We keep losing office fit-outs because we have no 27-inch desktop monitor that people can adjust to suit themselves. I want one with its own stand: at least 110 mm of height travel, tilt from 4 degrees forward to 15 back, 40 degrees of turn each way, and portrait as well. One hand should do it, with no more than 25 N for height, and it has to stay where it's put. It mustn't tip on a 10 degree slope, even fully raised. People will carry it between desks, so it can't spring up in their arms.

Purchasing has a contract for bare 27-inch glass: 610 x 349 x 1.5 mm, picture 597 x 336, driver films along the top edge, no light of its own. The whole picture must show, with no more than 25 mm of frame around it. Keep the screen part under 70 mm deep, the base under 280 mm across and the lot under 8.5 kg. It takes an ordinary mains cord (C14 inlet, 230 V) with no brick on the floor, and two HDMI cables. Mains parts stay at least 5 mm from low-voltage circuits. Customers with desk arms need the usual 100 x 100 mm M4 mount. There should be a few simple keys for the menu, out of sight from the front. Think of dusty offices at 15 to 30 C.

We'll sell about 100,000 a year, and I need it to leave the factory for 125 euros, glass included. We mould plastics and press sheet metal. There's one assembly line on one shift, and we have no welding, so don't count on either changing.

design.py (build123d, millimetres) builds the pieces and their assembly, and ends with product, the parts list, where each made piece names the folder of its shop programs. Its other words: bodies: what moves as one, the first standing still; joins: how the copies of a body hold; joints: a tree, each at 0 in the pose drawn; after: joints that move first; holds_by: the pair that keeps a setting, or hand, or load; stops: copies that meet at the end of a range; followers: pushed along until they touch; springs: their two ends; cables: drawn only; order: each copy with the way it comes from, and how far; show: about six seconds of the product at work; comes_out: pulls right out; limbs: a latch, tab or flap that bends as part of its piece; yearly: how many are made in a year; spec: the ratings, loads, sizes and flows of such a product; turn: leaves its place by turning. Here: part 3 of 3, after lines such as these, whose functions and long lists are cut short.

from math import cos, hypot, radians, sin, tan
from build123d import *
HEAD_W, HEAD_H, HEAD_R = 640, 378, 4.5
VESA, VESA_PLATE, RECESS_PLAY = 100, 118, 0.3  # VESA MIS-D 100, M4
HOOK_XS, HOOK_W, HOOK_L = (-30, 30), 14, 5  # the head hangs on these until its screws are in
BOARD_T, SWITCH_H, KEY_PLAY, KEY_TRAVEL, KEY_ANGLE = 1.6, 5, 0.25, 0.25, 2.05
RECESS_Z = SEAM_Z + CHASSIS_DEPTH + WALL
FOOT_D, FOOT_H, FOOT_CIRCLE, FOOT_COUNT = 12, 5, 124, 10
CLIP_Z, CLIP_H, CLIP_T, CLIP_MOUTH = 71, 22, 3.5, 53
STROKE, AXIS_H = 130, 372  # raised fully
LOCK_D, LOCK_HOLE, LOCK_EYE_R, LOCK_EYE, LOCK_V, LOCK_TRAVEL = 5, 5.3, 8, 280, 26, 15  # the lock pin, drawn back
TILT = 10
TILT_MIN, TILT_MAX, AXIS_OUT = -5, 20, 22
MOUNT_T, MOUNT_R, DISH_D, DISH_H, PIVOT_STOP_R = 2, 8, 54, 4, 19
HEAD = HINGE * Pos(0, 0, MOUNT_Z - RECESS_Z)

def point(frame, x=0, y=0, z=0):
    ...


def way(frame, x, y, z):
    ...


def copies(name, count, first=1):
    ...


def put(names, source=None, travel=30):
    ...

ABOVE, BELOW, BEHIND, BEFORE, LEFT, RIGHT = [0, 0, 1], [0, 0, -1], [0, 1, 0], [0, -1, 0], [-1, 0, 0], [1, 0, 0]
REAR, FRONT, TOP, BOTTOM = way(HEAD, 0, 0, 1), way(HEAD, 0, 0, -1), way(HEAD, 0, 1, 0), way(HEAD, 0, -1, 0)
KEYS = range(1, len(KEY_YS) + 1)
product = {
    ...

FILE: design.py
    "order": [
        {"group": "rim", "steps": [put("Rim-1"), put(copies("Gasket", 2), REAR), put(copies("Side gasket", 2), REAR)]},
        {"group": "module", "steps": [
            put("Tray-1"), put(copies("Tray stud", 4), FRONT), put("Grommet-1", REAR), put("LED bar-1", FRONT), put("Reflector-1", FRONT), put(copies("Cushion", 5), FRONT), put("Light guide-1", FRONT),
            put("Diffuser-1", FRONT), put("Prism film-1", FRONT), put("Diffuser-2", FRONT), put("Frame-1", FRONT),
            put(copies("Foam tape", 2), FRONT), put(copies("Side foam tape", 2), FRONT),
            put(["LCD cell-1", "Source board-1"], TOP, HEAD_H),
            put("@rim", FRONT)]},
        {"group": "electronics", "steps": [
            put("Chassis-1"), put(copies("Clinch nut", 4), FRONT, 50), put("Clinch nut-5", REAR), put(copies("Standoff", 8), REAR), put(copies("Inlet nut", 2), TOP),
            put(copies("Wide grommet", 2), TOP), put("Insulator-1", FRONT, 50), put("Mains inlet-1", BOTTOM), put(copies("Inlet screw", 2), BOTTOM),
            put("Toothed washer-1", FRONT, 50), put("Earth terminal-1", FRONT, 50), put("Earth screw-1", FRONT, 50),
            put("Power supply-1", FRONT, 50), {"put": ["Main board-1"], "path": [way(HEAD, 0, 2.5, 0), way(HEAD, 0, 0, -50)]}, put(copies("Board screw", 8), FRONT, 50)]},
        {"group": "keypad", "steps": [put("Key board-1"), *[put([f"Switch body-{k}", f"Switch button-{k}"], REAR) for k in KEYS]]},
        {"group": "back", "steps": [put("Rear cover-1"), put("Key strip-1", FRONT), put("@keypad", FRONT), put(copies("Key screw", 3), FRONT)]},
        {"group": "display", "steps": [put("Bezel-1"), put("Light pipe-1", REAR), put("@module", REAR), put("@electronics", REAR),
                                       put(copies("Chassis nut", 4), REAR, 50), put("@back", REAR, 60)]},
        {"group": "slider", "steps": [put("Carriage-1"), put(copies("Bumper", 2), BEHIND),
                                      put(copies("Pad spring", 2), LEFT), put("Slide pad-1", LEFT), put(copies("Pad spring", 2, 3), RIGHT), put("Slide pad-2", RIGHT)]},
        {"group": "spool 1", "steps": [put("Drum-1"), put(["Spring coil-1", "Spring strip-1"], RIGHT), put("Drum-2", RIGHT)]},
        {"group": "spool 2", "steps": [put("Drum-3"), put(["Spring coil-2", "Spring strip-2"], LEFT), put("Drum-4", LEFT)]},
        {"group": "pivot", "steps": [
            put("Tilt bracket-1"), put("Pivot stop-1", FRONT), put("Pivot washer-2", FRONT), put("Mounting plate-1", FRONT), put("Pivot washer-1", FRONT),
            put("Pivot stud-1", FRONT), *[put(name, REAR, 50) for name in (*copies("Disc spring", 2, 3), "Plain washer-2", "Lock nut-2")]]},
        {"group": "coil", "steps": [put("Torsion spring-1"), put("Spring sleeve-1", LEFT)]},
        {"group": "hinge", "steps": [
            put("Yoke-1"), put("@coil", BEFORE), put("@pivot", FRONT, 50),  # a bench jig holds the spring wound up until the shaft is in
            put("Tilt washer-1", ABOVE, 40), put("Tilt shaft-1", RIGHT, 70),
            *[put(name, LEFT) for name in ("Tilt washer-2", *copies("Disc spring", 2), "Plain washer-1", "Lock nut-1")], put("Hinge cover-1", TOP, 60), put("Cover screw-1", TOP)]},
        {"group": "column", "steps": [
            put("Channel-1"), put("Lift stop-1", BEFORE), put("Stop nut-1", BEHIND), put("@slider", BELOW, AXIS_H),
            put("Lift stop-2", BEFORE), put("Stop nut-2", BEHIND), put("@spool 1", BEFORE, 40), put("@spool 2", BEFORE, 40), put("Drum spacer-1", BEFORE), put("Axle-1", LEFT, 80),
            put(copies("Strip screw", 2), BEFORE), put("Column foot-1", BELOW, 40), put(copies("Foot screw", 4), BEHIND),
            put("Column front-1", BEFORE, 40), put("@hinge", BEFORE), put(copies("Yoke screw", 2), BEHIND, 40), put("Lock ring-1", BEHIND),
            put("Column rear-1", BEHIND), put(copies("Column screw", 2), BEHIND), put("Lock pin-1", BEHIND, 40), put("Cable clip-1", BELOW, CLIP_Z + 10)]},
        put("Swivel disc-1"), put(copies("Rubber foot", FOOT_COUNT), BELOW), put("Glide ring-1", ABOVE), put("Base plate-1", ABOVE), put("Swivel stop-1", BELOW),
        put("Swivel washer-1", BELOW), put("Swivel stud-1", BELOW), put("Swivel nut-1", ABOVE),
        put("Base cover-1", ABOVE), put(copies("Base screw", 4), BELOW), put("Collar-1", ABOVE), put("@column", ABOVE), put("Column bolt-1", BELOW),

        {"put": ["@display"], "turn": {"at": point(HEAD, 0, VESA_PLATE / 2, RECESS_Z + MOUNT_T), "axis": LEFT, "angle": 3},  # it is hung on the hooks and swung home
         "path": [way(HEAD, 0, HOOK_L + 1, 0), way(HEAD, 0, 0, -30)]},
        put(copies("Mounting screw", 4), REAR, 15),
    ],
    "show": [
        {"move": {"key 1": KEY_ANGLE}, "seconds": 0.3}, {"move": {"key 1": 0}, "light": True, "seconds": 0.4},
        {"move": {"lift": -STROKE, "tilt": -TILT}, "seconds": 1.2}, {"move": {"swivel": 35, "lock": -LOCK_TRAVEL}, "seconds": 0.9}, {"move": {"lock": 0}, "seconds": 0.3},
        {"move": {"lift": 0, "swivel": 0}, "seconds": 1.2}, {"move": {"tilt": TILT_MAX - TILT}, "seconds": 0.6}, {"move": {"pivot": 90}, "seconds": 1.5},
    ],
}
